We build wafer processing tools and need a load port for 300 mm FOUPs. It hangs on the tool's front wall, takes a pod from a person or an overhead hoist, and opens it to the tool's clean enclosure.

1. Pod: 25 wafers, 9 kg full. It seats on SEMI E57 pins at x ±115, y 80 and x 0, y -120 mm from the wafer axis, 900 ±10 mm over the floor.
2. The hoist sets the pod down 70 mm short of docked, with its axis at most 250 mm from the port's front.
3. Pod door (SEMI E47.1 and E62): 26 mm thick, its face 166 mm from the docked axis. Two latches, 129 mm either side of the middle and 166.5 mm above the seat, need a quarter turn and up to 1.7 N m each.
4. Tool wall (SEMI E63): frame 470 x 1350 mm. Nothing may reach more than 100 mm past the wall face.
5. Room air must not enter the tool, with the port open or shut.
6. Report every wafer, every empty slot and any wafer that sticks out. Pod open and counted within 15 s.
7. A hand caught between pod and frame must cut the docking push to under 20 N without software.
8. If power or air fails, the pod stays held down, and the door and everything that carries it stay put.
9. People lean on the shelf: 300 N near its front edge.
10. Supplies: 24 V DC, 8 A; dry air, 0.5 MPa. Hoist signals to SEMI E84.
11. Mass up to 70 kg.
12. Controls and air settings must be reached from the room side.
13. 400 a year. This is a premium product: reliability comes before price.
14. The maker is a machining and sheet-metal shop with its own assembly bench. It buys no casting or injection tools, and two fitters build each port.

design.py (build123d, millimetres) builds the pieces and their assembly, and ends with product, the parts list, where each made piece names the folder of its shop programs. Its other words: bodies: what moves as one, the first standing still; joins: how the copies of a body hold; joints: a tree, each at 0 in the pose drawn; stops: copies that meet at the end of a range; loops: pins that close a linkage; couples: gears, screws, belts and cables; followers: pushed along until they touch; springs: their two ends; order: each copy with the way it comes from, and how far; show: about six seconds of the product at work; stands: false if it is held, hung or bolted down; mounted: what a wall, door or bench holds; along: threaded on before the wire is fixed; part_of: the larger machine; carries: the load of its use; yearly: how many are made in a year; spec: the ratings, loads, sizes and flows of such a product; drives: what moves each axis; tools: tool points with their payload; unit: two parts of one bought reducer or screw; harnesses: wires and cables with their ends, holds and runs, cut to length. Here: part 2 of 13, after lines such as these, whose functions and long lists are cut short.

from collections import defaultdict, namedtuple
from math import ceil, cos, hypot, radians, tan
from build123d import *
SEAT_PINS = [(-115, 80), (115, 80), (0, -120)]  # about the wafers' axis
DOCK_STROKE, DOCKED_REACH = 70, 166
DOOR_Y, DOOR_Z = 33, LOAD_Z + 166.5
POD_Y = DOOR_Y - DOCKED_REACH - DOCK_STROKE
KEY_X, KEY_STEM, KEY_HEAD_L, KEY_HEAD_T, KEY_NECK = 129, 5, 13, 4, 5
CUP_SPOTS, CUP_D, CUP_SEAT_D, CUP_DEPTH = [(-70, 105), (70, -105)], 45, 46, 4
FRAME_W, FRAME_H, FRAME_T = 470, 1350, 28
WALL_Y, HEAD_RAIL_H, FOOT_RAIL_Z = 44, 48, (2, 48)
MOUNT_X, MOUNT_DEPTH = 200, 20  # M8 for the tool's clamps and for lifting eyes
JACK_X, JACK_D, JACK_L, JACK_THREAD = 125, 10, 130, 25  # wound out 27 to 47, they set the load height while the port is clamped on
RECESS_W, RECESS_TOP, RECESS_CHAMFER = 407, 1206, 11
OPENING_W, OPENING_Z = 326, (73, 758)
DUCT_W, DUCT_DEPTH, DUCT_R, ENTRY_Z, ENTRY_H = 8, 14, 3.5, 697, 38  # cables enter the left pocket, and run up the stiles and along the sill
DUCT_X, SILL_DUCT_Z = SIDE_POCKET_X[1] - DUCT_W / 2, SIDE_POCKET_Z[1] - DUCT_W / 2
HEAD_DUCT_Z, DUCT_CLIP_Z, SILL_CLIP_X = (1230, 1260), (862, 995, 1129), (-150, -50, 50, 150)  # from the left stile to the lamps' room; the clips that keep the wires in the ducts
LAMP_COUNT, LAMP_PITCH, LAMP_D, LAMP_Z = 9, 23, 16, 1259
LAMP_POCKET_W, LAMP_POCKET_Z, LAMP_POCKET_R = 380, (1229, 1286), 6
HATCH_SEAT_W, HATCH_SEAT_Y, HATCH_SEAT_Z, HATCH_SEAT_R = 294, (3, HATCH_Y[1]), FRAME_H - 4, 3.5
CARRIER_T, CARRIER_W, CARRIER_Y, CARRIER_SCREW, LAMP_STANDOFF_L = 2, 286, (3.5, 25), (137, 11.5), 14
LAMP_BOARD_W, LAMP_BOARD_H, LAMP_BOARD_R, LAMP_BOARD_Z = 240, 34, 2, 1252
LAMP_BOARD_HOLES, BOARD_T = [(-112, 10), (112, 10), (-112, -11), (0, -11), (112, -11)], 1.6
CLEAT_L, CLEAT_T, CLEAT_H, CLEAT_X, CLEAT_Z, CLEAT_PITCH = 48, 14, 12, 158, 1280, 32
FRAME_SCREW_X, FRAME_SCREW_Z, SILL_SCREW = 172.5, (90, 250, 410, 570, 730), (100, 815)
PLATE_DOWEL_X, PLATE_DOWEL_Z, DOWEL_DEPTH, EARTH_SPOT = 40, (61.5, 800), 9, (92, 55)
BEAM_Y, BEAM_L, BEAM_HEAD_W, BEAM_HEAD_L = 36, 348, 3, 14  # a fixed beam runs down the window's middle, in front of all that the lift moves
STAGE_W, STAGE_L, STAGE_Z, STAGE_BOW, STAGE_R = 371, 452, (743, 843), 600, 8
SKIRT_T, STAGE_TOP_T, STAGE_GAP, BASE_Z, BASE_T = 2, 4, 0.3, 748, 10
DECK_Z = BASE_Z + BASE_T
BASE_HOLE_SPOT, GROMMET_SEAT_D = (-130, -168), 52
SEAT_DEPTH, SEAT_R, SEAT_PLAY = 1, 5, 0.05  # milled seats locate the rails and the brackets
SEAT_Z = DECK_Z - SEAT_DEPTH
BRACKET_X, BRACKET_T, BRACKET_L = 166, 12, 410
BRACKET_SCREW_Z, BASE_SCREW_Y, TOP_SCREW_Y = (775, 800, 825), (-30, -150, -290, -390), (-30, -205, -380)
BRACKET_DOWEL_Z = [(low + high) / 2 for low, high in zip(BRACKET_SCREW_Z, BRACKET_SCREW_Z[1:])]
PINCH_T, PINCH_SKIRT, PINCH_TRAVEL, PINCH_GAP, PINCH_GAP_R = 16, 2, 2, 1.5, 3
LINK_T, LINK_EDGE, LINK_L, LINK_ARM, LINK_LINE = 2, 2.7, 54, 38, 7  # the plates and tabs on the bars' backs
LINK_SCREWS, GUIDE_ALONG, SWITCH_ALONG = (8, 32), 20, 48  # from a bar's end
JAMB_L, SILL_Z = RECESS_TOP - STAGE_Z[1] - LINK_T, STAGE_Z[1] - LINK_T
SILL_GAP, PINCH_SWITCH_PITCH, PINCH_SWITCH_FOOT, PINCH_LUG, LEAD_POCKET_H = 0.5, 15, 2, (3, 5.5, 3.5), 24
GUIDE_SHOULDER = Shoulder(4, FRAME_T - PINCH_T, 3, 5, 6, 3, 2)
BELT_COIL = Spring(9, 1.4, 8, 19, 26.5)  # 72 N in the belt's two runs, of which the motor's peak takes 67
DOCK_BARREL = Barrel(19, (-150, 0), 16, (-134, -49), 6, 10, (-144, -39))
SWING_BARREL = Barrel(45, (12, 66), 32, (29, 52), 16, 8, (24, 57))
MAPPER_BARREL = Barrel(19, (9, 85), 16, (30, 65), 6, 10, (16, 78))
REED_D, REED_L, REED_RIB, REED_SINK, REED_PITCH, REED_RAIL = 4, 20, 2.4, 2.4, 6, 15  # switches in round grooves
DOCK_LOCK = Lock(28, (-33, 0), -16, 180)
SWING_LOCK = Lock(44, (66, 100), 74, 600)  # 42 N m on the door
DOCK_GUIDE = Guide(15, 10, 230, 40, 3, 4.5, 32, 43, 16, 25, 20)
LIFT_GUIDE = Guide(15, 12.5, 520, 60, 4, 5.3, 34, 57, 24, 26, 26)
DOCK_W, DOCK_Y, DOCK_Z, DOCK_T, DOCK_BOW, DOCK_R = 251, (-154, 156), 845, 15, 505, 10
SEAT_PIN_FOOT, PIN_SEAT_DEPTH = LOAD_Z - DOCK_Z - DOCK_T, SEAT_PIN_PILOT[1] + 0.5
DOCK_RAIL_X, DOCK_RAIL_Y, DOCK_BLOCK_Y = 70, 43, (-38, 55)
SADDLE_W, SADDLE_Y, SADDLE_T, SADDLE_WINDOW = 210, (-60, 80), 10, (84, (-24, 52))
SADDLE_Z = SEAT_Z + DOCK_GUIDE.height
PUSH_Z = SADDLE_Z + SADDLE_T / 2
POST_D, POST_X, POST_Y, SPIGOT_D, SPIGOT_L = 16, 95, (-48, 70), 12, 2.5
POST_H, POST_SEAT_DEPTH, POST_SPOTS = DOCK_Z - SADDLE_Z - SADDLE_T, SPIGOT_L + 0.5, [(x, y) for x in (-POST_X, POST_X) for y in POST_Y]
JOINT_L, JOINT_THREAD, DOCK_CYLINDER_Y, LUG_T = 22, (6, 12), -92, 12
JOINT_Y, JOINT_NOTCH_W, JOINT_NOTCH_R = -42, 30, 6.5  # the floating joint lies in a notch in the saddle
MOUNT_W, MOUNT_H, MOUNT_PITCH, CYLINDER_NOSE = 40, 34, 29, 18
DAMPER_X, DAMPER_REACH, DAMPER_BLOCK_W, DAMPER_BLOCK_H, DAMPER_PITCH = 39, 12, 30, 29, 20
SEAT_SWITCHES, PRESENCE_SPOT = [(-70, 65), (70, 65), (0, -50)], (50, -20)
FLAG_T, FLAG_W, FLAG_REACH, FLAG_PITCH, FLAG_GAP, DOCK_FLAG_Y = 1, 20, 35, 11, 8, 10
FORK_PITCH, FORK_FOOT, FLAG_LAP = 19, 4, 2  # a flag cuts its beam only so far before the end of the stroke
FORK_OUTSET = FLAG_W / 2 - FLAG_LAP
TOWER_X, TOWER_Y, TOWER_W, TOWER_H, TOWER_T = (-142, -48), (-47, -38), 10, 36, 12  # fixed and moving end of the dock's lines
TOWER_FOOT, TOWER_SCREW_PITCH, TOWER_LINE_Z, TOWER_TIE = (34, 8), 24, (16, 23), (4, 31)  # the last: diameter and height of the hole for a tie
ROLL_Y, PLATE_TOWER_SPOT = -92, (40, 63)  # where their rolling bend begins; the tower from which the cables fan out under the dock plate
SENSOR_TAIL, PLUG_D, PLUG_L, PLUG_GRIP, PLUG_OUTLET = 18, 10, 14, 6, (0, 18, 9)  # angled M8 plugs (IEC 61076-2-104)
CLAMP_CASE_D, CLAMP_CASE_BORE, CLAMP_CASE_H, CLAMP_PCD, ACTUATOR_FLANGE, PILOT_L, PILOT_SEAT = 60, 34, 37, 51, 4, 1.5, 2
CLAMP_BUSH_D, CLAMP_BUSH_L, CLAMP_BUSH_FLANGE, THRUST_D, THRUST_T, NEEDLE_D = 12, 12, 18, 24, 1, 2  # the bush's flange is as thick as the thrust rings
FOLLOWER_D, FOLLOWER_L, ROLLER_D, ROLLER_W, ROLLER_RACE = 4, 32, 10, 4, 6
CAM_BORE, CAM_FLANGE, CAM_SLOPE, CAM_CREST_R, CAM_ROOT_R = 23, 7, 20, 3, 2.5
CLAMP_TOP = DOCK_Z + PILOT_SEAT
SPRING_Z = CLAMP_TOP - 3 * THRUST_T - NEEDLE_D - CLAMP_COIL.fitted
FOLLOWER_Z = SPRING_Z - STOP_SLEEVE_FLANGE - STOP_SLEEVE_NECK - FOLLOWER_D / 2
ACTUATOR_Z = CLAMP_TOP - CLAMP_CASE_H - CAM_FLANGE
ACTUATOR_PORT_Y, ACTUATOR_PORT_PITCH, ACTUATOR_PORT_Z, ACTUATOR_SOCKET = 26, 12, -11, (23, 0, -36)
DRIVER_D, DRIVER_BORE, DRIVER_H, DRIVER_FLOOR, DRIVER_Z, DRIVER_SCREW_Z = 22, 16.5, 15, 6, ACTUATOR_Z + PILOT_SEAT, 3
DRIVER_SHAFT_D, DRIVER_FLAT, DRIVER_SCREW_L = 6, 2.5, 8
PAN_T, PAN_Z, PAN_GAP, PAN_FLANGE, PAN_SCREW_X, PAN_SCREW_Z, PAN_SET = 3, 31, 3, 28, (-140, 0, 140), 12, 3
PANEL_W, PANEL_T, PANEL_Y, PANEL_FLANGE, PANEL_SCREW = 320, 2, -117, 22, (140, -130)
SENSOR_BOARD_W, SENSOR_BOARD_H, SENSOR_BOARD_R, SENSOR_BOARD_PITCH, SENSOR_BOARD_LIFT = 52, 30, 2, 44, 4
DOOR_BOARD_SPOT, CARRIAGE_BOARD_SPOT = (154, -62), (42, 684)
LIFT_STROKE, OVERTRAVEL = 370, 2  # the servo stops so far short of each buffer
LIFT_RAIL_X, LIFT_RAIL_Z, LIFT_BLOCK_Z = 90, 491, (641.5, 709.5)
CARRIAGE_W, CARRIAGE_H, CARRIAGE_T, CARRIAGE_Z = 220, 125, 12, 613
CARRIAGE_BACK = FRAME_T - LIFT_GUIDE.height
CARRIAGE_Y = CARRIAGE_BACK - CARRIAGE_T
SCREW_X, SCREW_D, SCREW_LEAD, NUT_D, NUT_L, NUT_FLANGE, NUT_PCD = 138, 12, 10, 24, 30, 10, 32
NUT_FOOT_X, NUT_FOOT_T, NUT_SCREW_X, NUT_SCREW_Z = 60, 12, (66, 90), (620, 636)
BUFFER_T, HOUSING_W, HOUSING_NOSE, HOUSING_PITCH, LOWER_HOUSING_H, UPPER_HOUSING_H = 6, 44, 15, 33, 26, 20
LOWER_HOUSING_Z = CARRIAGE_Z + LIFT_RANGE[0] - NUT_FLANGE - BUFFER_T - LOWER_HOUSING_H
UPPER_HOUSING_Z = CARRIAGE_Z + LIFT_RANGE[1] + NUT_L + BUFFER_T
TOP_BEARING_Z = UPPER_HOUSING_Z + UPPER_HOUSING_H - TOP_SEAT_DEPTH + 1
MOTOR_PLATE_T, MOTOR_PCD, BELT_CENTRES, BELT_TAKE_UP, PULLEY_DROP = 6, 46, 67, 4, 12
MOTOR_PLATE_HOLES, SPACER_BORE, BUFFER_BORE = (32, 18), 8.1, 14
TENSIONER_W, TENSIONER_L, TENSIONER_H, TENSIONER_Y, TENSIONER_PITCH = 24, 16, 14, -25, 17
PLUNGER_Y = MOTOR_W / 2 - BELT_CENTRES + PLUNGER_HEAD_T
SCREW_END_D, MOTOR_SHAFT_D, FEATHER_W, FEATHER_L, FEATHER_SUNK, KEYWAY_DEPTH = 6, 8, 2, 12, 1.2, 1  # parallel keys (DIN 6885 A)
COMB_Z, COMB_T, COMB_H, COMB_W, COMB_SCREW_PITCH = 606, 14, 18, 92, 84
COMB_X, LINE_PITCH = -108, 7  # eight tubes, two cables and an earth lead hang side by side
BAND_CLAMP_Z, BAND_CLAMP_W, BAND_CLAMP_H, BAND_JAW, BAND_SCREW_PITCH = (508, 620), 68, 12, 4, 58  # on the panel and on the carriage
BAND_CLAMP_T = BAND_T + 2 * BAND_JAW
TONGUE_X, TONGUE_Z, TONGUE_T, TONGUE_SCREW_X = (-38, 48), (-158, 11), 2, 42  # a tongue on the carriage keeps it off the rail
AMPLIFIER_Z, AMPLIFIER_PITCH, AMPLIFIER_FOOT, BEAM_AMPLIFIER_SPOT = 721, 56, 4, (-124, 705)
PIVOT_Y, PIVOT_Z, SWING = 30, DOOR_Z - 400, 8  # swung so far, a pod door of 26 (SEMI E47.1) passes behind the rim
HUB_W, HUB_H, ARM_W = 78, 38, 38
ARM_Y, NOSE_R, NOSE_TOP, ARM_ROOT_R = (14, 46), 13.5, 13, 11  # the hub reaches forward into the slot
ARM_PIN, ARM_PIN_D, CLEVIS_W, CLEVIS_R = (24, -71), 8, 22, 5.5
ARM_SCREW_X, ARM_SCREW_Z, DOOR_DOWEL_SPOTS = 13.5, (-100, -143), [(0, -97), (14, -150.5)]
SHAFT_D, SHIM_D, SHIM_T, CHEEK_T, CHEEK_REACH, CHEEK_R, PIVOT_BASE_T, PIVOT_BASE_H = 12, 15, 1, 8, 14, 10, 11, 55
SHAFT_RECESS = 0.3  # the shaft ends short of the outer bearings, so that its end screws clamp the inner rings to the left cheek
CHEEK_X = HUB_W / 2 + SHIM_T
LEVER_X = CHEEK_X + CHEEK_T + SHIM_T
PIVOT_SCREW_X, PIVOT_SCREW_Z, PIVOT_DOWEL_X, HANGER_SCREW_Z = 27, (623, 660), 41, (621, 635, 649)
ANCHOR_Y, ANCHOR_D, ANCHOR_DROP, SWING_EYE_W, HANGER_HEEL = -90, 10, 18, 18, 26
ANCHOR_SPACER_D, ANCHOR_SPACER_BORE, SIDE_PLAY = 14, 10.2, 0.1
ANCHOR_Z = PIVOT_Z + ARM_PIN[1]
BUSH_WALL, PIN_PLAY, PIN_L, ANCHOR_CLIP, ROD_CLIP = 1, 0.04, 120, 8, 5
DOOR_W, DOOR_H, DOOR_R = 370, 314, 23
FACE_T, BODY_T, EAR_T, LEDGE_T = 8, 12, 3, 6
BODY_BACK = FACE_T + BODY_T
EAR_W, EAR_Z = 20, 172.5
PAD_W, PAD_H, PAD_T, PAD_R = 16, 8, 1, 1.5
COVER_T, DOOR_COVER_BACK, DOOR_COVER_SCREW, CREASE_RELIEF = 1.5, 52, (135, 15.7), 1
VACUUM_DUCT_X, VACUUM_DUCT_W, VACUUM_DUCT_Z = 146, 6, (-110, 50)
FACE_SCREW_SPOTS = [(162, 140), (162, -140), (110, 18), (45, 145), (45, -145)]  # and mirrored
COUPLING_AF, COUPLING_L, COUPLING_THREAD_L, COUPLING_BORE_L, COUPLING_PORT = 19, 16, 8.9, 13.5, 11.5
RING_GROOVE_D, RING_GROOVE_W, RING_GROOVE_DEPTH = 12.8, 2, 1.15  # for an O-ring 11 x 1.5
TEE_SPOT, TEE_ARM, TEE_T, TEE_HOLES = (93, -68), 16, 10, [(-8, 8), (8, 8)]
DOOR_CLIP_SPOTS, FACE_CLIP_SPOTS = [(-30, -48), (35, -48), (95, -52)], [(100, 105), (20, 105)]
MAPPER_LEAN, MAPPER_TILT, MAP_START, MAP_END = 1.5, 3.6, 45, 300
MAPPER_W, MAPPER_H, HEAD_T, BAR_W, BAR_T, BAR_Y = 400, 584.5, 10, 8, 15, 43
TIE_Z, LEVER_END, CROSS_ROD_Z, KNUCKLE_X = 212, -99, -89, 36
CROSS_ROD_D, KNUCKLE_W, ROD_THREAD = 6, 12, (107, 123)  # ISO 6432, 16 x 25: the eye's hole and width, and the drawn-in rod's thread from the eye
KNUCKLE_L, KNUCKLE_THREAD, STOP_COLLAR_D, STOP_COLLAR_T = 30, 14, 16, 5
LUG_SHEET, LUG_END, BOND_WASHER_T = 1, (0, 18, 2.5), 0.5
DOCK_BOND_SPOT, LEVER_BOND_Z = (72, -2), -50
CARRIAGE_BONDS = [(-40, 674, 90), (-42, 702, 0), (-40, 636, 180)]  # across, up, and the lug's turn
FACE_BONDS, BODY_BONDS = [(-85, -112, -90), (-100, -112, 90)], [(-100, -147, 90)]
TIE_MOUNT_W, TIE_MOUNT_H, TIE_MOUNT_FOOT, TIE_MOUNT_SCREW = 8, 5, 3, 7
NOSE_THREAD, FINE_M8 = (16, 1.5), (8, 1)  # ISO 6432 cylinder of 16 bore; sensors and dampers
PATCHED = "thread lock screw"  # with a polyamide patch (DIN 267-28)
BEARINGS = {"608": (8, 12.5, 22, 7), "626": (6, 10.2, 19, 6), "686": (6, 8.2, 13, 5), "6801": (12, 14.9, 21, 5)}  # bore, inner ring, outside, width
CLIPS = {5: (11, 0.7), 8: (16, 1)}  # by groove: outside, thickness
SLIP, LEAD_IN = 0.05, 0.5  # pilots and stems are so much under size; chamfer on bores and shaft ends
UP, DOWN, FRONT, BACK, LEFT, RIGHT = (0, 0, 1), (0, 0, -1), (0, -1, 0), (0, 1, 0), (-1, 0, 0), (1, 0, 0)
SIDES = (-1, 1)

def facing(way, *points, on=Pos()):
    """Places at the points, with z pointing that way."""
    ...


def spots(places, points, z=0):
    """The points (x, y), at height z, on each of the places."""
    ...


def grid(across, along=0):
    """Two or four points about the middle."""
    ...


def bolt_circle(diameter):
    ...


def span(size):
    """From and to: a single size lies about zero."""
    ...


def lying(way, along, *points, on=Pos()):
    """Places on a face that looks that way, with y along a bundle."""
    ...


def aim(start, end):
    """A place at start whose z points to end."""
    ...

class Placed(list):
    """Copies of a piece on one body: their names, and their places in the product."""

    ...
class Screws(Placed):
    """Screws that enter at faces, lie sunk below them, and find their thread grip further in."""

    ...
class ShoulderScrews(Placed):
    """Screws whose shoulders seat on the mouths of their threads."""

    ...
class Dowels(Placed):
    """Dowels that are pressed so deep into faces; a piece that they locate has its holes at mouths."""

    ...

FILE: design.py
class Bonds(Placed):
    """Ring lugs on serrated washers, screwed to spots that are masked from the anodising."""

    def __init__(self, body, faces):
        super().__init__("Bond lug", body, *spots(faces, [(0, 0)], BOND_WASHER_T))
        self.washers = Placed("Bond washer", body, *faces)
        self.screws = Screws("Cap", 3, 6, body, spots(self.places, [(0, 0)], LUG_SHEET), BOND_WASHER_T + LUG_SHEET)


class TieMounts(Placed):
    """Mounts for cable ties, each with its screw."""

    def __init__(self, body, *faces):
        super().__init__("Tie mount", body, *faces)
        self.screws = Screws("Button", 3, 8, body, spots(faces, [(0, -TIE_MOUNT_SCREW)], TIE_MOUNT_FOOT), TIE_MOUNT_FOOT)


def bearings(size, inner_body, outer_body, places):
    return Placed(f"Bearing {size} inner", inner_body, *places), Placed(f"Bearing {size} outer", outer_body, *places)


def clinch_nuts(*sets):
    """Self-clinching nuts on the far side of the sheet that the screws go into."""
    return Placed(f"Clinch nut M{sets[0].d}", sets[0].body, *[mouth * Rot(180, 0, 0) for screws in sets for mouth in screws.mouths])


def rail_holes(guide):
    count = int(guide.length // guide.pitch) + 1
    return [(0, (k - (count - 1) / 2) * guide.pitch) for k in range(count)]


def rail_screws(rails, guide, length):
    return Screws("Cap", guide.screw, length, rails.body, spots(rails.places, rail_holes(guide), guide.h), guide.h, guide.sunk)


def block_screws(blocks, guide, length, plate, sunk):
    return Screws("Cap", guide.screw, length, blocks.body, spots(blocks.places, grid(guide.across, guide.along), guide.height + plate), plate, sunk)


def stroke(barrel):
    return barrel.room[1] - barrel.room[0] - barrel.piston


def air_ports(cylinder, barrel, x=0):
    return Placed("Push-in fitting", cylinder.body, *facing(FRONT, *[(x, -barrel.w / 2, z) for z in barrel.ports], on=cylinder.at))


def lock_port(cylinder, lock, x=0):
    return Placed("Push-in fitting", cylinder.body, *facing(FRONT, (x, -lock.w / 2, lock.port), on=cylinder.at))


def reed_switches(cylinder, barrel, travels, out, lead, across=0, face=None, spare=0):
    """Switches in the side that faces out, over the piston at each of these travels; their leads leave that way along the barrel."""
    home, depth = barrel.room[0] + spare + barrel.piston / 2, (face or barrel.w / 2) - REED_SINK
    places = [Plane((0, 0, home + travel), out, lead).location * Pos(depth, across + s * REED_PITCH / 2) for s, travel in zip(SIDES, travels)]
    return Placed("Cylinder switch", cylinder.body, *[cylinder.at * place for place in places])


def sensor_board(body, place):
    """A sensor board on a face, with its spacers and screws."""
    spacers = Placed("Board spacer", body, *spots([place], grid(SENSOR_BOARD_PITCH)))
    grip = SENSOR_BOARD_LIFT + BOARD_T
    return Placed("Sensor board", body, place * Pos(0, 0, SENSOR_BOARD_LIFT)), spacers, Screws("Cap", 3, 12, body, spots(spacers.places, [(0, 0)], grip), grip)


ON_POD = Pos(0, POD_Y, 0)
ON_DOOR = Pos(0, DOOR_Y, DOOR_Z)
ON_PIVOT = Pos(0, PIVOT_Y, PIVOT_Z)
ON_MAPPER = ON_PIVOT * Rot(-MAPPER_LEAN, 0, 0)
ON_SCREW = Pos(SCREW_X, 0, LOWER_HOUSING_Z)
ON_MOTOR = ON_SCREW * Pos(0, -BELT_CENTRES, 0)
ON_ANCHOR = Pos(0, ANCHOR_Y, ANCHOR_Z)
ON_PAN = Pos(0, 0, PAN_Z)
ON_PANEL, ON_CARRIAGE, ON_PLATE = facing(FRONT, (0, PANEL_Y, 0), (0, CARRIAGE_Y, 0), (0, FRAME_T, 0))

# Frame
FRAME = Placed("Frame", "frame", Pos())
MOUNT_HOLES = spots(facing(UP, (0, WALL_Y / 2, FRAME_H)) + facing(DOWN, (0, FRAME_T / 2, 0)), grid(2 * MOUNT_X))
JACK_HOLES = spots(facing(DOWN, (0, FRAME_T / 2, 0)), grid(2 * JACK_X))
JACK_SCREWS = Screws("Hexagon", JACK_D, JACK_L, "frame", spots([Pos(0, FRAME_T / 2, JACK_L)], grid(2 * JACK_X)), JACK_L - OPENING_Z[0])
JACK_NUTS = Placed("Nut M10", "frame", *JACK_SCREWS.mouths)
BACK_PLATE = Placed("Back plate", "frame", Pos(0, FRAME_T, 0))
FRAME_SCREWS = Screws("Cap", 5, 20, "frame", facing(FRONT, *[(s * x, 0, z) for s in SIDES for x, z in [SILL_SCREW, *[(FRAME_SCREW_X, z) for z in FRAME_SCREW_Z]]]), FRAME_T, 14.5)
PLATE_DOWELS = Dowels(5, 16, facing(BACK, *[(PLATE_DOWEL_X, FRAME_T, z) for z in PLATE_DOWEL_Z]), DOWEL_DEPTH)
EARTH_WASHER = Placed("Serrated washer", "frame", *facing(FRONT, (EARTH_SPOT[0], 0, EARTH_SPOT[1])))  # on a spot that is masked from the anodising
EARTH_LUG = Placed("Earth lug", "frame", EARTH_WASHER.at * Pos(0, 0, 1) * Rot(0, 0, 90))
EARTH_SCREW = Screws("Cap", 5, 12, "frame", [EARTH_LUG.at * Pos(0, 0, 1)], 2)
CLEATS = Placed("Head cleat", "frame", *[Pos(s * CLEAT_X, FRAME_T - CLEAT_T / 2, CLEAT_Z) for s in SIDES])
CLEAT_SCREWS = Screws("Cap", 4, 16, "frame", spots([ON_PLATE * Pos(s * CLEAT_X, CLEAT_Z) for s in SIDES], grid(CLEAT_PITCH), CLEAT_T), CLEAT_T, 4.5)
HEAD_SCREWS = Screws("Cap", 5, 50, "frame", [place * Pos(0, 0, FRAME_H - CLEAT_Z) for place in CLEATS.places], FRAME_H - LAMP_POCKET_Z[1], 24)
LENSES = Placed("Lamp lens", "frame", *facing(FRONT, *[((k - (LAMP_COUNT - 1) / 2) * LAMP_PITCH, 0, LAMP_Z) for k in range(LAMP_COUNT)]))
LAMP_CARRIER = Placed("Lamp carrier", "frame", Pos(0, 0, HATCH_SEAT_Z))
CARRIER_SCREWS = Screws("Button", 3, 6, "frame", spots([LAMP_CARRIER.at * Pos(0, CARRIER_SCREW[1])], grid(2 * CARRIER_SCREW[0]), CARRIER_T), CARRIER_T)
LAMP_BOARD = Placed("Lamp board", "frame", *facing(FRONT, (0, CARRIER_Y[1] - LAMP_STANDOFF_L, LAMP_BOARD_Z)))
LAMP_STANDOFFS = Placed("Standoff M3x14", "frame", *spots(LAMP_BOARD.places, LAMP_BOARD_HOLES, -LAMP_STANDOFF_L))
LAMP_SCREWS = Screws("Button", 3, 6, "frame", spots(LAMP_BOARD.places, LAMP_BOARD_HOLES, BOARD_T), BOARD_T)
DUCT_CLIPS = Placed("Duct clip", "frame", *facing(BACK, *[(s * DUCT_X, FRAME_T - DUCT_DEPTH, z) for s in SIDES for z in DUCT_CLIP_Z]))
SILL_CLIPS = Placed("Duct clip", "frame", *lying(BACK, RIGHT, *[(x, FRAME_T - DUCT_DEPTH, SILL_DUCT_Z) for x in SILL_CLIP_X]))
BEAM_HEADS = Placed("Window fibre head", "frame", *[facing((0, 0, s), (0, BEAM_Y, DOOR_Z + s * BEAM_L / 2))[0] for s in SIDES])

# Pinch frame
PINCH_HEAD = Placed("Pinch head", "pinch frame", Pos(0, 0, RECESS_TOP))
LEFT_JAMB = Placed("Pinch jamb left", "pinch frame", Pos(-RECESS_W / 2, 0, RECESS_TOP))
RIGHT_JAMB = Placed("Pinch jamb right", "pinch frame", Pos(RECESS_W / 2, 0, RECESS_TOP))
CORNER_LINKS = Placed("Pinch corner plate", "pinch frame", *[Pos(0, PINCH_T + LINK_T / 2, RECESS_TOP) * Rot(0, 0, turn) * Pos(RECESS_W / 2, 0, 0) for turn in (0, 180)])
PINCH_SILL = Placed("Pinch sill", "pinch frame", Pos(0, 0, SILL_Z))


def round_recess(way, y, *points):
    """Places on the left and then on the right: so far outside the recess's side, and so far over its top."""
    return facing(way, *[(s * (RECESS_W / 2 + out), y, RECESS_TOP + up) for s in SIDES for out, up in points])


def behind_jambs(along):
    """Places on the back plate, so far from the foot and from the top of each jamb."""
    return round_recess(FRONT, FRAME_T, (LINK_LINE, along - JAMB_L), (LINK_LINE, -along))


LINK_HOLES = [hole for along in LINK_SCREWS for hole in ((-along, LINK_LINE), (LINK_LINE, -along), (LINK_LINE, along - JAMB_L))]
PINCH_SCREWS = Screws("Button", 3, 8, "pinch frame", round_recess(BACK, PINCH_T + LINK_T, *LINK_HOLES), LINK_T)
PINCH_GUIDES = ShoulderScrews("Shoulder screw", GUIDE_SHOULDER, behind_jambs(GUIDE_ALONG))
GUIDE_MOUTHS = [place * Pos(0, 0, GUIDE_SHOULDER.length) * Rot(180, 0, 0) for place in PINCH_GUIDES.places]
PINCH_SPRINGS = Placed("Pinch spring", "frame", *PINCH_GUIDES.places)
PINCH_SWITCHES = Placed("Pinch switch", "frame", *[place * Rot(0, 0, turn) for place, turn in zip(behind_jambs(SWITCH_ALONG), (90, 90, -90, -90))])
PINCH_PLUNGERS = [Placed("Pinch switch plunger", f"pinch switch {k + 1}", place) for k, place in enumerate(PINCH_SWITCHES.places)]
PINCH_SWITCH_SCREWS = Screws("Cap", 2.5, 8, "frame", spots(PINCH_SWITCHES.places, grid(PINCH_SWITCH_PITCH), PINCH_SWITCH_FOOT), PINCH_SWITCH_FOOT)

# Stage
BRACKETS = Placed("Stage bracket", "frame", *[Pos(s * BRACKET_X, 0, SEAT_Z) for s in SIDES])
BRACKET_SCREWS = Screws("Cap", 6, 30, "frame", facing(BACK, *[(s * BRACKET_X, FRAME_T, z) for s in SIDES for z in BRACKET_SCREW_Z]), FRAME_T, 12)
BRACKET_DOWELS = Dowels(5, 16, facing(FRONT, *[(s * BRACKET_X, 0, z) for s in SIDES for z in BRACKET_DOWEL_Z]), DOWEL_DEPTH)
STAGE_BASE = Placed("Stage base", "frame", Pos(0, 0, BASE_Z))
BASE_SCREWS = Screws("Countersunk", 5, 20, "frame", facing(DOWN, *[(s * BRACKET_X, y, BASE_Z) for s in SIDES for y in BASE_SCREW_Y]), BASE_T - SEAT_DEPTH)
BASE_GROMMET = Placed("Grommet", "frame", Pos(*BASE_HOLE_SPOT, DECK_Z))
STAGE_SKIRT = Placed("Stage skirt", "frame", Pos(0, 0, STAGE_Z[0]))
STAGE_TOP = Placed("Stage top", "frame", Pos(0, 0, STAGE_Z[1] - STAGE_TOP_T))
TOP_SCREWS = Screws("Countersunk", 4, 12, "frame", facing(UP, *[(s * BRACKET_X, y, STAGE_Z[1]) for s in SIDES for y in TOP_SCREW_Y]), STAGE_TOP_T)
DOCK_RAILS = Placed("Dock rail", "frame", *[ON_POD * Pos(s * DOCK_RAIL_X, DOCK_RAIL_Y, SEAT_Z) for s in SIDES])
DOCK_RAIL_SCREWS = rail_screws(DOCK_RAILS, DOCK_GUIDE, 12)
DOCK_BLOCKS = Placed("Dock block", "dock", *[ON_POD * Pos(s * DOCK_RAIL_X, y, SEAT_Z) for y in DOCK_BLOCK_Y for s in SIDES])
SADDLE = Placed("Saddle", "dock", ON_POD * Pos(0, 0, SADDLE_Z))
SADDLE_SCREWS = block_screws(DOCK_BLOCKS, DOCK_GUIDE, 10, SADDLE_T, 3.5)
POSTS = Placed("Dock post", "dock", *spots(SADDLE.places, POST_SPOTS, SADDLE_T))
POST_SCREWS = Screws("Cap", 5, 20, "dock", [p * Pos(0, 0, -SADDLE_T) * Rot(180, 0, 0) for p in POSTS.places], SADDLE_T - SPIGOT_L)
FLOATING_JOINT = Placed("Floating joint", "dock", *facing(FRONT, (0, JOINT_Y, PUSH_Z), on=ON_POD))
DOCK_CYLINDER = Placed("Dock cylinder", "frame", facing(BACK, (0, DOCK_CYLINDER_Y, PUSH_Z), on=ON_POD)[0] * Rot(0, 0, -90))
DOCK_ROD = Placed("Dock cylinder rod", "dock", DOCK_CYLINDER.at)
DOCK_ROD_REACH = JOINT_Y - JOINT_L - DOCK_CYLINDER_Y
DOCK_ROD_NUT = Placed("Thin nut M6", "dock", FLOATING_JOINT.at * Pos(0, 0, JOINT_L))
CYLINDER_MOUNT = Placed("Cylinder mount", "frame", ON_POD * Pos(0, DOCK_CYLINDER_Y + LUG_T / 2, DECK_Z))
LUG_MOUTH = facing(FRONT, (0, -LUG_T / 2, PUSH_Z - DECK_Z))  # in the mount and in the damper blocks
NOSE_NUT = Placed("Panel nut M16", "frame", DOCK_CYLINDER.at * Pos(0, 0, LUG_T))
MOUNT_SCREWS = Screws("Cap", 4, 40, "frame", spots(CYLINDER_MOUNT.places, grid(MOUNT_PITCH), MOUNT_H), MOUNT_H)
DAMPERS = Placed("Dock damper", "frame", *facing(BACK, (DAMPER_X, SADDLE_Y[0], PUSH_Z), on=ON_POD), *facing(FRONT, (DAMPER_X, SADDLE_Y[1] + DOCK_STROKE, PUSH_Z), on=ON_POD))
DAMPER_BLOCKS = Placed("Damper block", "frame", *[Pos(DAMPER_X, (p * Pos(0, 0, -DAMPER_REACH - LUG_T / 2)).position.Y, DECK_Z) for p in DAMPERS.places])
DAMPER_NUTS = Placed("Thin nut M8x1", "frame", *[p * Pos(0, 0, -DAMPER_REACH - LUG_T) * Rot(180, 0, 0) for p in DAMPERS.places])
DAMPER_SCREWS = Screws("Cap", 4, 35, "frame", spots(DAMPER_BLOCKS.places, grid(DAMPER_PITCH), DAMPER_BLOCK_H), DAMPER_BLOCK_H)
DOCK_FLAG = Placed("Dock flag", "dock", SADDLE.at * Pos(POST_X, DOCK_FLAG_Y, SADDLE_T) * Rot(0, 0, 180))
DOCK_FLAG_SCREWS = Screws("Button", 3, 6, "dock", spots(DOCK_FLAG.places, grid(0, FLAG_PITCH), FLAG_T), FLAG_T)
DOCK_SENSORS = Placed("Fork sensor", "frame", *[ON_POD * Pos(POST_X + FLAG_REACH, DOCK_FLAG_Y + y, DECK_Z) * Rot(0, 0, 180) for y in (-FORK_OUTSET, DOCK_STROKE + FORK_OUTSET)])
DOCK_SENSOR_SCREWS = Screws("Cap", 3, 10, "frame", spots(DOCK_SENSORS.places, grid(FORK_PITCH), FORK_FOOT), FORK_FOOT)
DOCK_PORTS, DOCK_LOCK_PORT = air_ports(DOCK_CYLINDER, DOCK_BARREL), lock_port(DOCK_CYLINDER, DOCK_LOCK)
FIXED_TOWER = Placed("Line tower", "frame", ON_POD * Pos(TOWER_X[0], TOWER_Y[0], DECK_Z))
MOVING_TOWER = Placed("Line tower", "dock", SADDLE.at * Pos(TOWER_X[1], TOWER_Y[1], SADDLE_T))
PLATE_TOWER = Placed("Line tower", "dock", *lying(DOWN, FRONT, (*PLATE_TOWER_SPOT, DOCK_Z), on=ON_POD))
FIXED_TOWER_SCREWS, MOVING_TOWER_SCREWS, PLATE_TOWER_SCREWS = [
    Screws("Cap", 4, 16, tower.body, spots(tower.places, grid(TOWER_SCREW_PITCH), TOWER_FOOT[1]), TOWER_FOOT[1]) for tower in (FIXED_TOWER, MOVING_TOWER, PLATE_TOWER)
]

# Dock plate and clamp
DOCK_PLATE = Placed("Dock plate", "dock", ON_POD * Pos(0, 0, DOCK_Z))
DOCK_SCREWS = Screws("Countersunk", 5, 25, "dock", [p * Pos(0, 0, POST_H + DOCK_T) for p in POSTS.places], DOCK_T - SPIGOT_L)
KINEMATIC_PINS = Placed("Kinematic pin", "dock", *spots(DOCK_PLATE.places, SEAT_PINS, DOCK_T))
PIN_SEAT_FLOORS = spots(DOCK_PLATE.local(KINEMATIC_PINS.places), [(0, 0)], -PIN_SEAT_DEPTH)
PLACEMENT_SWITCHES = Placed("Placement switch", "dock", *spots(DOCK_PLATE.places, SEAT_SWITCHES))
PRESENCE_SENSOR = Placed("Presence sensor", "dock", *spots(DOCK_PLATE.places, [PRESENCE_SPOT]))
SENSOR_NUTS = Placed("Thin nut M8x1", "dock", *[p * Rot(180, 0, 0) for p in PLACEMENT_SWITCHES.places + PRESENCE_SENSOR.places])
DOCK_BOND = Bonds("dock", [DOCK_PLATE.at * Pos(*DOCK_BOND_SPOT) * Rot(0, 180, 0)])  # the pod drains through the pins, whose seats and threads are bare
CLAMP_BUSH = Placed("Clamp bush", "dock", ON_POD * Pos(0, 0, CLAMP_TOP - THRUST_T))
NEEDLE_CAGE = Placed("Needle cage", "dock", CLAMP_BUSH.at * Pos(0, 0, -THRUST_T - NEEDLE_D))
THRUST_RINGS = Placed("Thrust ring", "dock", *[NEEDLE_CAGE.at * Pos(0, 0, z) for z in (NEEDLE_D, -THRUST_T)])
CLAMP_SPRING = Placed("Clamp spring", "dock", THRUST_RINGS.places[1] * Rot(180, 0, 0))
STOP_SLEEVE = Placed("Stop sleeve", "clamp", ON_POD * Pos(0, 0, SPRING_Z))
CLAMP = Placed("Pod clamp", "clamp", ON_POD * Pos(0, 0, FOLLOWER_Z))
FOLLOWER = Placed("Dowel 4x32", "clamp", *facing(RIGHT, (-FOLLOWER_L / 2, 0, 0), on=CLAMP.at))
ROLLER_INNERS = Placed("Cam roller inner", "clamp", *[facing((s, 0, 0), (s * (FOLLOWER_L / 2 - ROLLER_W), 0, 0), on=CLAMP.at)[0] for s in SIDES])
CAM_ROLLERS = [Placed("Cam roller outer", f"{side} cam roller", place) for side, place in zip(("left", "right"), ROLLER_INNERS.places)]
CAM_RING = Placed("Cam ring", "dock", ON_POD * Pos(0, 0, ACTUATOR_Z))
CLAMP_HOUSING = Placed("Clamp housing", "dock", CAM_RING.at * Pos(0, 0, CAM_FLANGE))
ACTUATOR = Placed("Clamp actuator", "dock", CAM_RING.at)
ACTUATOR_SHAFT = Placed("Clamp actuator shaft", "clamp driver", CAM_RING.at)

DRIVER = Placed("Clamp driver", "clamp driver", ON_POD * Pos(0, 0, DRIVER_Z))
DRIVER_SCREW = Screws("Set", 4, DRIVER_SCREW_L, "clamp driver", facing(FRONT, (0, -DRIVER_FLAT - DRIVER_SCREW_L, DRIVER_SCREW_Z), on=DRIVER.at), 0)
CLAMP_SCREWS = Screws("Cap", 4, 55, "dock", spots([ACTUATOR.at * Rot(180, 0, 0)], bolt_circle(CLAMP_PCD), ACTUATOR_FLANGE), ACTUATOR_FLANGE + CAM_FLANGE + CLAMP_CASE_H)
CLAMP_PORTS = Placed("Push-in fitting", "dock", *facing(BACK, *[(x, ACTUATOR_PORT_Y, ACTUATOR_PORT_Z) for x in span(ACTUATOR_PORT_PITCH)], on=ACTUATOR.at))
SENSOR_ENDS = spots(SENSOR_NUTS.places, [(0, 0)], SENSOR_TAIL) + facing(RIGHT, ACTUATOR_SOCKET, on=ACTUATOR.at)
SENSOR_PLUGS = Placed("Sensor plug", "dock", *[end * Rot(0, 0, turn) for end, turn in zip(SENSOR_ENDS, (-90, 0, -90, 180, -45))])

# Lift
LIFT_RAILS = Placed("Lift rail", "frame", *spots([ON_PLATE], [(s * LIFT_RAIL_X, LIFT_RAIL_Z) for s in SIDES]))
LIFT_RAIL_SCREWS = rail_screws(LIFT_RAILS, LIFT_GUIDE, 14)
RAIL_DOWELS = Dowels(4, 10, spots(LIFT_RAILS.places[1:], [(LIFT_GUIDE.w / 2 + 2, y) for _, y in rail_holes(LIFT_GUIDE)[::4]]), 7)  # the right rail lies against them
LIFT_BLOCKS = Placed("Lift block", "carriage", *[ON_PLATE * Pos(s * LIFT_RAIL_X, z) * Rot(0, 0, turn) for z, turn in zip(LIFT_BLOCK_Z, (180, 0)) for s in SIDES])  # nipples outward
CARRIAGE = Placed("Carriage", "carriage", ON_CARRIAGE * Pos(0, CARRIAGE_Z))
CARRIAGE_SCREWS = block_screws(LIFT_BLOCKS, LIFT_GUIDE, 12, CARRIAGE_T, 5.5)
BLOCK_DOWELS = Dowels(4, 10, facing(BACK, *[(LIFT_RAIL_X - LIFT_GUIDE.block_w / 2 - 2, CARRIAGE_BACK, z + 4) for z in LIFT_BLOCK_Z]), 6, "carriage")  # they lie against the right blocks
BALL_SCREW = Placed("Ball screw", "screw", ON_SCREW)
BALL_NUT = Placed("Ball nut", "carriage", Pos(SCREW_X, 0, CARRIAGE_Z))
NUT_BRACKET = Placed("Nut bracket", "carriage", BALL_NUT.at)
BALL_NUT_SCREWS = Screws("Cap", 4, 20, "carriage", spots([BALL_NUT.at * Rot(180, 0, 0)], bolt_circle(NUT_PCD), NUT_FLANGE), NUT_FLANGE)
NUT_BRACKET_SCREWS = Screws("Cap", 5, 20, "carriage", spots([ON_CARRIAGE], [(x, z) for x in NUT_SCREW_X for z in NUT_SCREW_Z], NUT_FOOT_T), NUT_FOOT_T)
LOWER_HOUSING = Placed("Lower housing", "frame", ON_SCREW)
UPPER_HOUSING = Placed("Upper housing", "frame", Pos(SCREW_X, 0, UPPER_HOUSING_Z))
HOUSING_FACES = facing(FRONT, (SCREW_X, -HOUSING_NOSE, LOWER_HOUSING_Z + LOWER_HOUSING_H - 8), (SCREW_X, -HOUSING_NOSE, UPPER_HOUSING_Z + UPPER_HOUSING_H / 2))
HOUSING_SCREWS = Screws("Cap", 5, 50, "frame", spots(HOUSING_FACES, grid(HOUSING_PITCH)), HOUSING_NOSE + FRAME_T)
BUFFERS = Placed("Lift buffer", "frame", ON_SCREW * Pos(0, 0, LOWER_HOUSING_H), UPPER_HOUSING.at * Pos(0, 0, -BUFFER_T))
SCREW_INNERS, SCREW_OUTERS = bearings("608", "screw", "frame", [ON_SCREW * Pos(0, 0, BEARINGS["608"][3]), ON_SCREW, Pos(SCREW_X, 0, TOP_BEARING_Z)])
MOTOR_PLATE = Placed("Motor plate", "frame", ON_SCREW)
MOTOR_PLATE_SCREWS = Screws("Cap", 4, 14, "frame", spots([ON_SCREW * Rot(180, 0, 0)], grid(*MOTOR_PLATE_HOLES), MOTOR_PLATE_T), MOTOR_PLATE_T)
SCREW_SPACER = Placed("Bearing spacer", "screw", ON_SCREW * Pos(0, 0, -MOTOR_PLATE_T))
LOCK_NUT = Placed("Bearing lock nut", "screw", SCREW_SPACER.at * Rot(180, 0, 0))
MOTOR = Placed("Lift motor", "frame", ON_MOTOR)
MOTOR_SHAFT = Placed("Lift motor shaft", "rotor", ON_MOTOR)
MOTOR_SCREWS = Screws("Cap", 4, 12, "frame", spots([ON_MOTOR * Rot(180, 0, 0)], bolt_circle(MOTOR_PCD), MOTOR_PLATE_T), MOTOR_PLATE_T)
SCREW_PULLEY = Placed("Driven pulley", "screw", ON_SCREW * Pos(0, 0, -PULLEY_DROP))
MOTOR_PULLEY = Placed("Motor pulley", "rotor", ON_MOTOR * Pos(0, 0, -PULLEY_DROP))
SCREW_PULLEY_SCREW = Screws("Set", 4, 6, "screw", facing(FRONT, (0, -8.5, -16), on=SCREW_PULLEY.at), 0)
MOTOR_PULLEY_SCREW = Screws("Set", 3, 4, "rotor", facing(FRONT, (0, -7.5, 2.75), on=MOTOR_PULLEY.at), 0)
SCREW_FEATHER = Placed("Parallel key", "screw", *facing(BACK, (0, SCREW_END_D / 2 - FEATHER_SUNK, -10), on=SCREW_PULLEY.at))
MOTOR_FEATHER = Placed("Parallel key", "rotor", *facing(BACK, (0, MOTOR_SHAFT_D / 2 - FEATHER_SUNK, -3), on=MOTOR_PULLEY.at))
BELT = Placed("Lift belt", "frame", SCREW_PULLEY.at)
TENSIONER = Placed("Tensioner block", "frame", ON_SCREW * Pos(0, TENSIONER_Y, 0))
TENSIONER_MOUTH = facing(FRONT, (0, -TENSIONER_L / 2, TENSIONER_H / 2))
TENSIONER_SCREWS = Screws("Cap", 3, 20, "frame", spots(TENSIONER.places, grid(TENSIONER_PITCH), TENSIONER_H), TENSIONER_H)
PLUNGER = Placed("Tensioner plunger", "frame", *facing(FRONT, (0, PLUNGER_Y, TENSIONER_H / 2), on=ON_SCREW))
BELT_SPRING = Placed("Tensioner spring", "frame", PLUNGER.at * Pos(0, 0, -BELT_COIL.fitted))
LIFT_FLAG = Placed("Lift flag", "carriage", ON_CARRIAGE * Pos(-LIFT_RAIL_X, LIFT_BLOCK_Z[0]))
LIFT_FLAG_SCREWS = Screws("Button", 3, 6, "carriage", spots(LIFT_FLAG.places, grid(0, FLAG_PITCH), FLAG_T), FLAG_T)
LIFT_SENSORS = Placed("Fork sensor", "frame", *spots([ON_PLATE], [(-LIFT_RAIL_X - FLAG_REACH, LIFT_BLOCK_Z[0] - z) for z in (-FORK_OUTSET, LIFT_STROKE + FORK_OUTSET)]))
LIFT_SENSOR_SCREWS = Screws("Cap", 3, 10, "frame", spots(LIFT_SENSORS.places, grid(FORK_PITCH), FORK_FOOT), FORK_FOOT)
COMB = Placed("Hose comb", "frame", *facing(BACK, (COMB_X, PANEL_Y + PANEL_T, COMB_Z)))
COMB_SCREWS = Screws("Cap", 3, 20, "frame", spots(COMB.places, grid(COMB_SCREW_PITCH), COMB_T), COMB_T + PANEL_T, kind=PATCHED)
TONGUE = Placed("Loop tongue", "carriage", ON_CARRIAGE * Pos(COMB_X, BAND_CLAMP_Z[1]))
TONGUE_SCREW = Screws("Button", 4, 10, "carriage", spots(TONGUE.places, [(TONGUE_SCREW_X, 0)], TONGUE_T), TONGUE_T, kind=PATCHED)
FIXED_CLAMP = Placed("Band clamp", "frame", *facing(BACK, (COMB_X, PANEL_Y + PANEL_T, BAND_CLAMP_Z[0])))
MOVING_CLAMP = Placed("Band clamp", "carriage", TONGUE.at * Pos(0, 0, TONGUE_T))
FIXED_CLAMP_SCREWS = Screws("Cap", 3, 20, "frame", spots(FIXED_CLAMP.places, grid(BAND_SCREW_PITCH), BAND_CLAMP_T), BAND_CLAMP_T + PANEL_T, kind=PATCHED)
OUTER_CLAMP_SCREW, INNER_CLAMP_SCREW = [Screws("Cap", 3, 20, "carriage", [face], BAND_CLAMP_T + TONGUE_T, kind=PATCHED) for face in spots(MOVING_CLAMP.places, grid(BAND_SCREW_PITCH), BAND_CLAMP_T)]
TONGUE_NUT = clinch_nuts(OUTER_CLAMP_SCREW)
AMPLIFIER = Placed("Fibre amplifier", "carriage", ON_CARRIAGE * Pos(0, AMPLIFIER_Z))
BEAM_AMPLIFIER = Placed("Fibre amplifier", "frame", ON_PLATE * Pos(*BEAM_AMPLIFIER_SPOT) * Rot(0, 0, -90))
AMPLIFIER_SCREWS, BEAM_AMPLIFIER_SCREWS = [Screws("Cap", 3, 10, unit.body, spots(unit.places, grid(AMPLIFIER_PITCH), AMPLIFIER_FOOT), AMPLIFIER_FOOT) for unit in (AMPLIFIER, BEAM_AMPLIFIER)]
PLATE_SCREWS = FRAME_SCREWS, CLEAT_SCREWS, LIFT_RAIL_SCREWS, HOUSING_SCREWS, LIFT_SENSOR_SCREWS, PINCH_SWITCH_SCREWS, PINCH_GUIDES, BEAM_AMPLIFIER_SCREWS  # all that end in the back plate
CARRIAGE_BOARD, CARRIAGE_BOARD_SPACERS, CARRIAGE_BOARD_SCREWS = sensor_board("carriage", ON_CARRIAGE * Pos(*CARRIAGE_BOARD_SPOT) * Rot(0, 0, 180))
CARRIAGE_BOND = Bonds("carriage", [ON_CARRIAGE * Pos(x, z) * Rot(0, 0, turn) for x, z, turn in CARRIAGE_BONDS])

# Pivot and its two cylinders
PIVOT_BRACKET = Placed("Pivot bracket", "carriage", ON_PIVOT)
PIVOT_SCREWS = Screws("Cap", 6, 16, "carriage", spots([ON_CARRIAGE], [(s * PIVOT_SCREW_X, z) for s in SIDES for z in PIVOT_SCREW_Z]), CARRIAGE_T, 6.5)
PIVOT_DOWELS = Dowels(4, 10, facing(BACK, *[(s * PIVOT_DOWEL_X, CARRIAGE_BACK, PIVOT_SCREW_Z[1]) for s in SIDES]), 6, "carriage")
SHAFT_L = 2 * (LEVER_X + BEARINGS["6801"][3] - SHAFT_RECESS)
PIVOT_ENDS = facing(LEFT, (0, 0, 0), on=ON_PIVOT) + facing(RIGHT, (0, 0, 0), on=ON_PIVOT)
PIVOT_SHAFT = Placed("Pivot shaft", "carriage", PIVOT_ENDS[1])
SHIMS = Placed("Shim ring", "carriage", *[PIVOT_ENDS[0] * Pos(0, 0, x - SHIM_T) for x in (CHEEK_X, LEVER_X)])
CHEEK_BUSH = Placed("Cheek bush", "carriage", PIVOT_ENDS[1] * Pos(0, 0, HUB_W / 2))
END_WASHERS = Placed("End washer", "carriage", *[end * Pos(0, 0, SHAFT_L / 2 + SHAFT_RECESS) for end in PIVOT_ENDS])
END_SCREWS = Screws("Button", 5, 10, "carriage", [p * Pos(0, 0, 1.2) for p in END_WASHERS.places], 1.2 + SHAFT_RECESS)
HUB_INNERS, HUB_OUTERS = bearings("6801", "carriage", "door", [end * Pos(0, 0, HUB_W / 2 - BEARINGS["6801"][3]) for end in PIVOT_ENDS])
HUB_GAP = HUB_W - 2 * BEARINGS["6801"][3]
HUB_SLEEVE = Placed("Hub sleeve", "door", PIVOT_SHAFT.at)
SLEEVE_SCREW = Screws("Set", 4, 6, "door", facing(DOWN, (0, 0, -(BEARINGS["6801"][2] - SLIP) / 2 - 6), on=ON_PIVOT), 0)
SLEEVE_SCREW_MOUTH = facing(DOWN, (0, 0, -HUB_H / 2))
DISTANCE_TUBE = Placed("Distance tube", "carriage", PIVOT_SHAFT.at)
LEVER_INNERS, LEVER_OUTERS = bearings("6801", "carriage", "mapper", [end * Pos(0, 0, LEVER_X) for end in PIVOT_ENDS])
HANGERS = Placed("Cylinder hanger", "carriage", *[ON_ANCHOR * Pos(s * (LEVER_X + BAR_W / 2), 0, 0) for s in SIDES])
HANGER_SCREWS = Screws("Cap", 4, 16, "carriage", facing(BACK, *[(p.position.X, CARRIAGE_BACK, z) for p in HANGERS.places for z in HANGER_SCREW_Z]), CARRIAGE_T, 4.5)
SWING_ANCHOR, MAPPER_ANCHOR = ON_ANCHOR.position, (ON_ANCHOR * Pos(0, 0, -ANCHOR_DROP)).position
SWING_EYE, SWUNG_EYE = [(ON_PIVOT * Rot(-angle, 0, 0) * Pos(0, *ARM_PIN)).position for angle in (0, SWING)]
MAPPER_EYE, TIPPED_EYE = [(ON_MAPPER * Rot(angle, 0, 0) * Pos(0, BAR_Y, CROSS_ROD_Z)).position for angle in (0, MAPPER_TILT)]
SWING_LENGTH, MAPPER_LENGTH = (SWING_EYE - SWING_ANCHOR).length, (MAPPER_EYE - MAPPER_ANCHOR).length
SWING_STROKE = SWING_LENGTH - (SWUNG_EYE - SWING_ANCHOR).length
MAPPER_STROKE = (TIPPED_EYE - MAPPER_ANCHOR).length - MAPPER_LENGTH
MAPPER_SPARE = stroke(MAPPER_BARREL) - MAPPER_STROKE  # behind the parked piston, so that the collar alone sets where it stops
SWING_CYLINDER = Placed("Swing cylinder", "swing barrel", aim(SWING_ANCHOR, SWING_EYE))
SWING_ROD = Placed("Swing cylinder rod", "swing rod", SWING_CYLINDER.at)
SWING_PORTS, SWING_LOCK_PORT = air_ports(SWING_CYLINDER, SWING_BARREL, -SWING_BARREL.w / 5), lock_port(SWING_CYLINDER, SWING_LOCK, -SWING_BARREL.w / 5)
SWING_REEDS = reed_switches(SWING_CYLINDER, SWING_BARREL, (0, SWING_STROKE), FRONT, DOWN, -SWING_BARREL.w / 5)
MAPPER_CYLINDER = Placed("Mapper cylinder", "mapper barrel", Pos(KNUCKLE_X, 0, 0) * aim(MAPPER_ANCHOR, MAPPER_EYE))
MAPPER_ROD = Placed("Mapper cylinder rod", "mapper rod", MAPPER_CYLINDER.at)
KNUCKLE_FOOT = MAPPER_LENGTH - KNUCKLE_L
KNUCKLE = Placed("Rod knuckle", "mapper rod", MAPPER_ROD.at * Pos(0, 0, KNUCKLE_FOOT))  # its thread sets how far the beam reaches into the pod
KNUCKLE_NUT = Placed("Thin nut M6", "mapper rod", KNUCKLE.at * Rot(180, 0, 0))
STOP_COLLAR = Placed("Stop collar", "mapper rod", MAPPER_ROD.at * Pos(0, 0, MAPPER_BARREL.ends[1] + NOSE_THREAD[0]))  # sets where the mapper parks
MAPPER_PORTS = air_ports(MAPPER_CYLINDER, MAPPER_BARREL)
MAPPER_REEDS = reed_switches(MAPPER_CYLINDER, MAPPER_BARREL, [stroke(MAPPER_BARREL)], RIGHT, DOWN, REED_PITCH / 2, REED_RAIL)
SWING_BUSH = Placed("Anchor bush", "swing barrel", *facing(RIGHT, (-SWING_EYE_W / 2, 0, 0), on=SWING_CYLINDER.at))
KNUCKLE_BUSH = Placed("Knuckle bush", "mapper rod", *facing(RIGHT, (-KNUCKLE_W / 2, 0, MAPPER_LENGTH), on=MAPPER_CYLINDER.at))
ANCHOR_PIN = Placed("Anchor pin", "carriage", *facing(RIGHT, SWING_ANCHOR))
ANCHOR_SPACERS = Placed("Anchor spacer", "carriage", *[facing((s, 0, 0), (s * (SWING_EYE_W / 2 + SIDE_PLAY), 0, 0), on=ON_ANCHOR)[0] for s in SIDES])
ANCHOR_ROD = Placed("Cross rod", "carriage", *facing(RIGHT, MAPPER_ANCHOR))
CROSS_ROD = Placed("Cross rod", "mapper", *facing(RIGHT, MAPPER_EYE))


def clip_starts(groove, middle, width):
    """Where the two clips begin that shut in so much of a pin."""
    return [middle - width / 2 - SIDE_PLAY - CLIPS[groove][1], middle + width / 2 + SIDE_PLAY]


ANCHOR_GROOVES = clip_starts(ANCHOR_CLIP, 0, 2 * (LEVER_X + BAR_W))  # only outside the hangers, where the pin isn't bent
ROD_GROOVES = sorted(clip_starts(ROD_CLIP, 0, 2 * (LEVER_X + BAR_W)) + clip_starts(ROD_CLIP, KNUCKLE_X, KNUCKLE_W))
ANCHOR_PIN_CLIPS = Placed("E-clip 8", "carriage", *[ANCHOR_PIN.at * Pos(0, 0, x) for x in ANCHOR_GROOVES])
ANCHOR_ROD_CLIPS = Placed("E-clip 5", "carriage", *[ANCHOR_ROD.at * Pos(0, 0, x) for x in ROD_GROOVES])
CROSS_ROD_CLIPS = Placed("E-clip 5", "mapper", *[CROSS_ROD.at * Pos(0, 0, x) * Rot(0, 0, 180) for x in ROD_GROOVES])

# Door
ARM = Placed("Door arm", "door", ON_PIVOT)
ARM_DOWEL = Placed("Dowel 8x35", "door", *facing(RIGHT, (-17.5, *ARM_PIN), on=ON_PIVOT))
ARM_T = PIVOT_Y + ARM_Y[1] - DOOR_Y - BODY_BACK
ARM_NOTCH = (ARM_W + 1, BODY_BACK + ARM_T + 0.5)
ARM_SCREWS = Screws("Cap", 4, 30, "door", facing(BACK, *[(s * ARM_SCREW_X, BODY_BACK + ARM_T, z) for s in SIDES for z in ARM_SCREW_Z], on=ON_DOOR), ARM_T, 3)
FACE_PANEL = Placed("Face panel", "door", ON_DOOR)
DOOR_BODY = Placed("Door body", "door", ON_DOOR * Pos(0, FACE_T, 0))
DOOR_DOWELS = Dowels(4, 10, facing(BACK, *[(x, BODY_BACK, z) for x, z in DOOR_DOWEL_SPOTS], on=ON_DOOR), 6, "door")
FACE_SCREWS = Screws("Cap", 3, 12, "door", facing(BACK, *[(s * x, BODY_BACK, z) for s in SIDES for x, z in FACE_SCREW_SPOTS], on=ON_DOOR), BODY_T, 4.5)
FACE_SEAL = Placed("Face seal", "door", ON_DOOR)
FACE_BOND = Bonds("door", [facing(BACK, (x, FACE_T, z), on=ON_DOOR)[0] * Rot(0, 0, turn) for x, z, turn in FACE_BONDS])
DOOR_BOND = Bonds("door", [facing(BACK, (x, BODY_BACK, z), on=ON_DOOR)[0] * Rot(0, 0, turn) for x, z, turn in BODY_BONDS])
EAR_PADS = Placed("Ear pad", "door", *spots(facing(FRONT, (0, FACE_T, 0), on=ON_DOOR), grid(DOOR_W - EAR_W, 2 * EAR_Z - PAD_H - 2)))
DOOR_COVER = Placed("Door cover", "door", ON_DOOR)
DOOR_COVER_SCREWS = Screws("Button", 3, 8, "door", [p for s in SIDES for p in spots(facing((0, 0, s), (0, DOOR_COVER_SCREW[1], s * DOOR_H / 2), on=ON_DOOR), grid(2 * DOOR_COVER_SCREW[0]))], COVER_T)
CUPS = Placed("Suction cup", "door", *facing(FRONT, *[(x, 0, z) for x, z in CUP_SPOTS], on=ON_DOOR))
LOCATING_PINS = Placed("Locating pin", "door", *CUPS.places)
COUPLINGS = Placed("Cup coupling", "door", *[p * Rot(0, 0, -90) for p in facing(BACK, *[(x, FACE_T, z) for x, z in CUP_SPOTS], on=ON_DOOR)])
COUPLING_RINGS = Placed("O-ring 11x1.5", "door", *[p * Pos(0, 0, RING_GROOVE_DEPTH / 2) for p in COUPLINGS.places])
CUP_PORTS = Placed("Push-in fitting", "door", *[facing(BACK, (0, COUPLING_AF / 2, COUPLING_PORT), on=p)[0] for p in COUPLINGS.places])
TEE = Placed("Vacuum tee", "door", *facing(BACK, (TEE_SPOT[0], BODY_BACK, TEE_SPOT[1]), on=ON_DOOR))
TEE_SCREWS = Screws("Cap", 3, 16, "door", spots(TEE.places, TEE_HOLES, TEE_T), TEE_T)
DOOR_BOARD, DOOR_BOARD_SPACERS, DOOR_BOARD_SCREWS = sensor_board("door", facing(BACK, (DOOR_BOARD_SPOT[0], BODY_BACK, DOOR_BOARD_SPOT[1]), on=ON_DOOR)[0] * Rot(0, 0, 90))
DOOR_CLIPS = Placed("Cable clip", "door", *lying(BACK, RIGHT, *[(x, BODY_BACK, z) for x, z in DOOR_CLIP_SPOTS], on=ON_DOOR))
FACE_CLIPS = Placed("Cable clip", "door", *lying(BACK, LEFT, *[(x, FACE_T, z) for x, z in FACE_CLIP_SPOTS], on=ON_DOOR))
GROOVE_CLIPS = Placed("Cable clip", "door", *lying(BACK, UP, *[(VACUUM_DUCT_X, FACE_T, z) for z in (-102, 44)], on=ON_DOOR))
KEY_AXES, KEY_BODIES = facing(BACK, (-KEY_X, 0, 0), (KEY_X, 0, 0), on=ON_DOOR), ("left key", "right key")
DUST_COLLARS = Placed("Dust collar", "door", *KEY_AXES)
COLLAR_MOUTHS = spots(KEY_AXES, [(0, 0)], FACE_T)
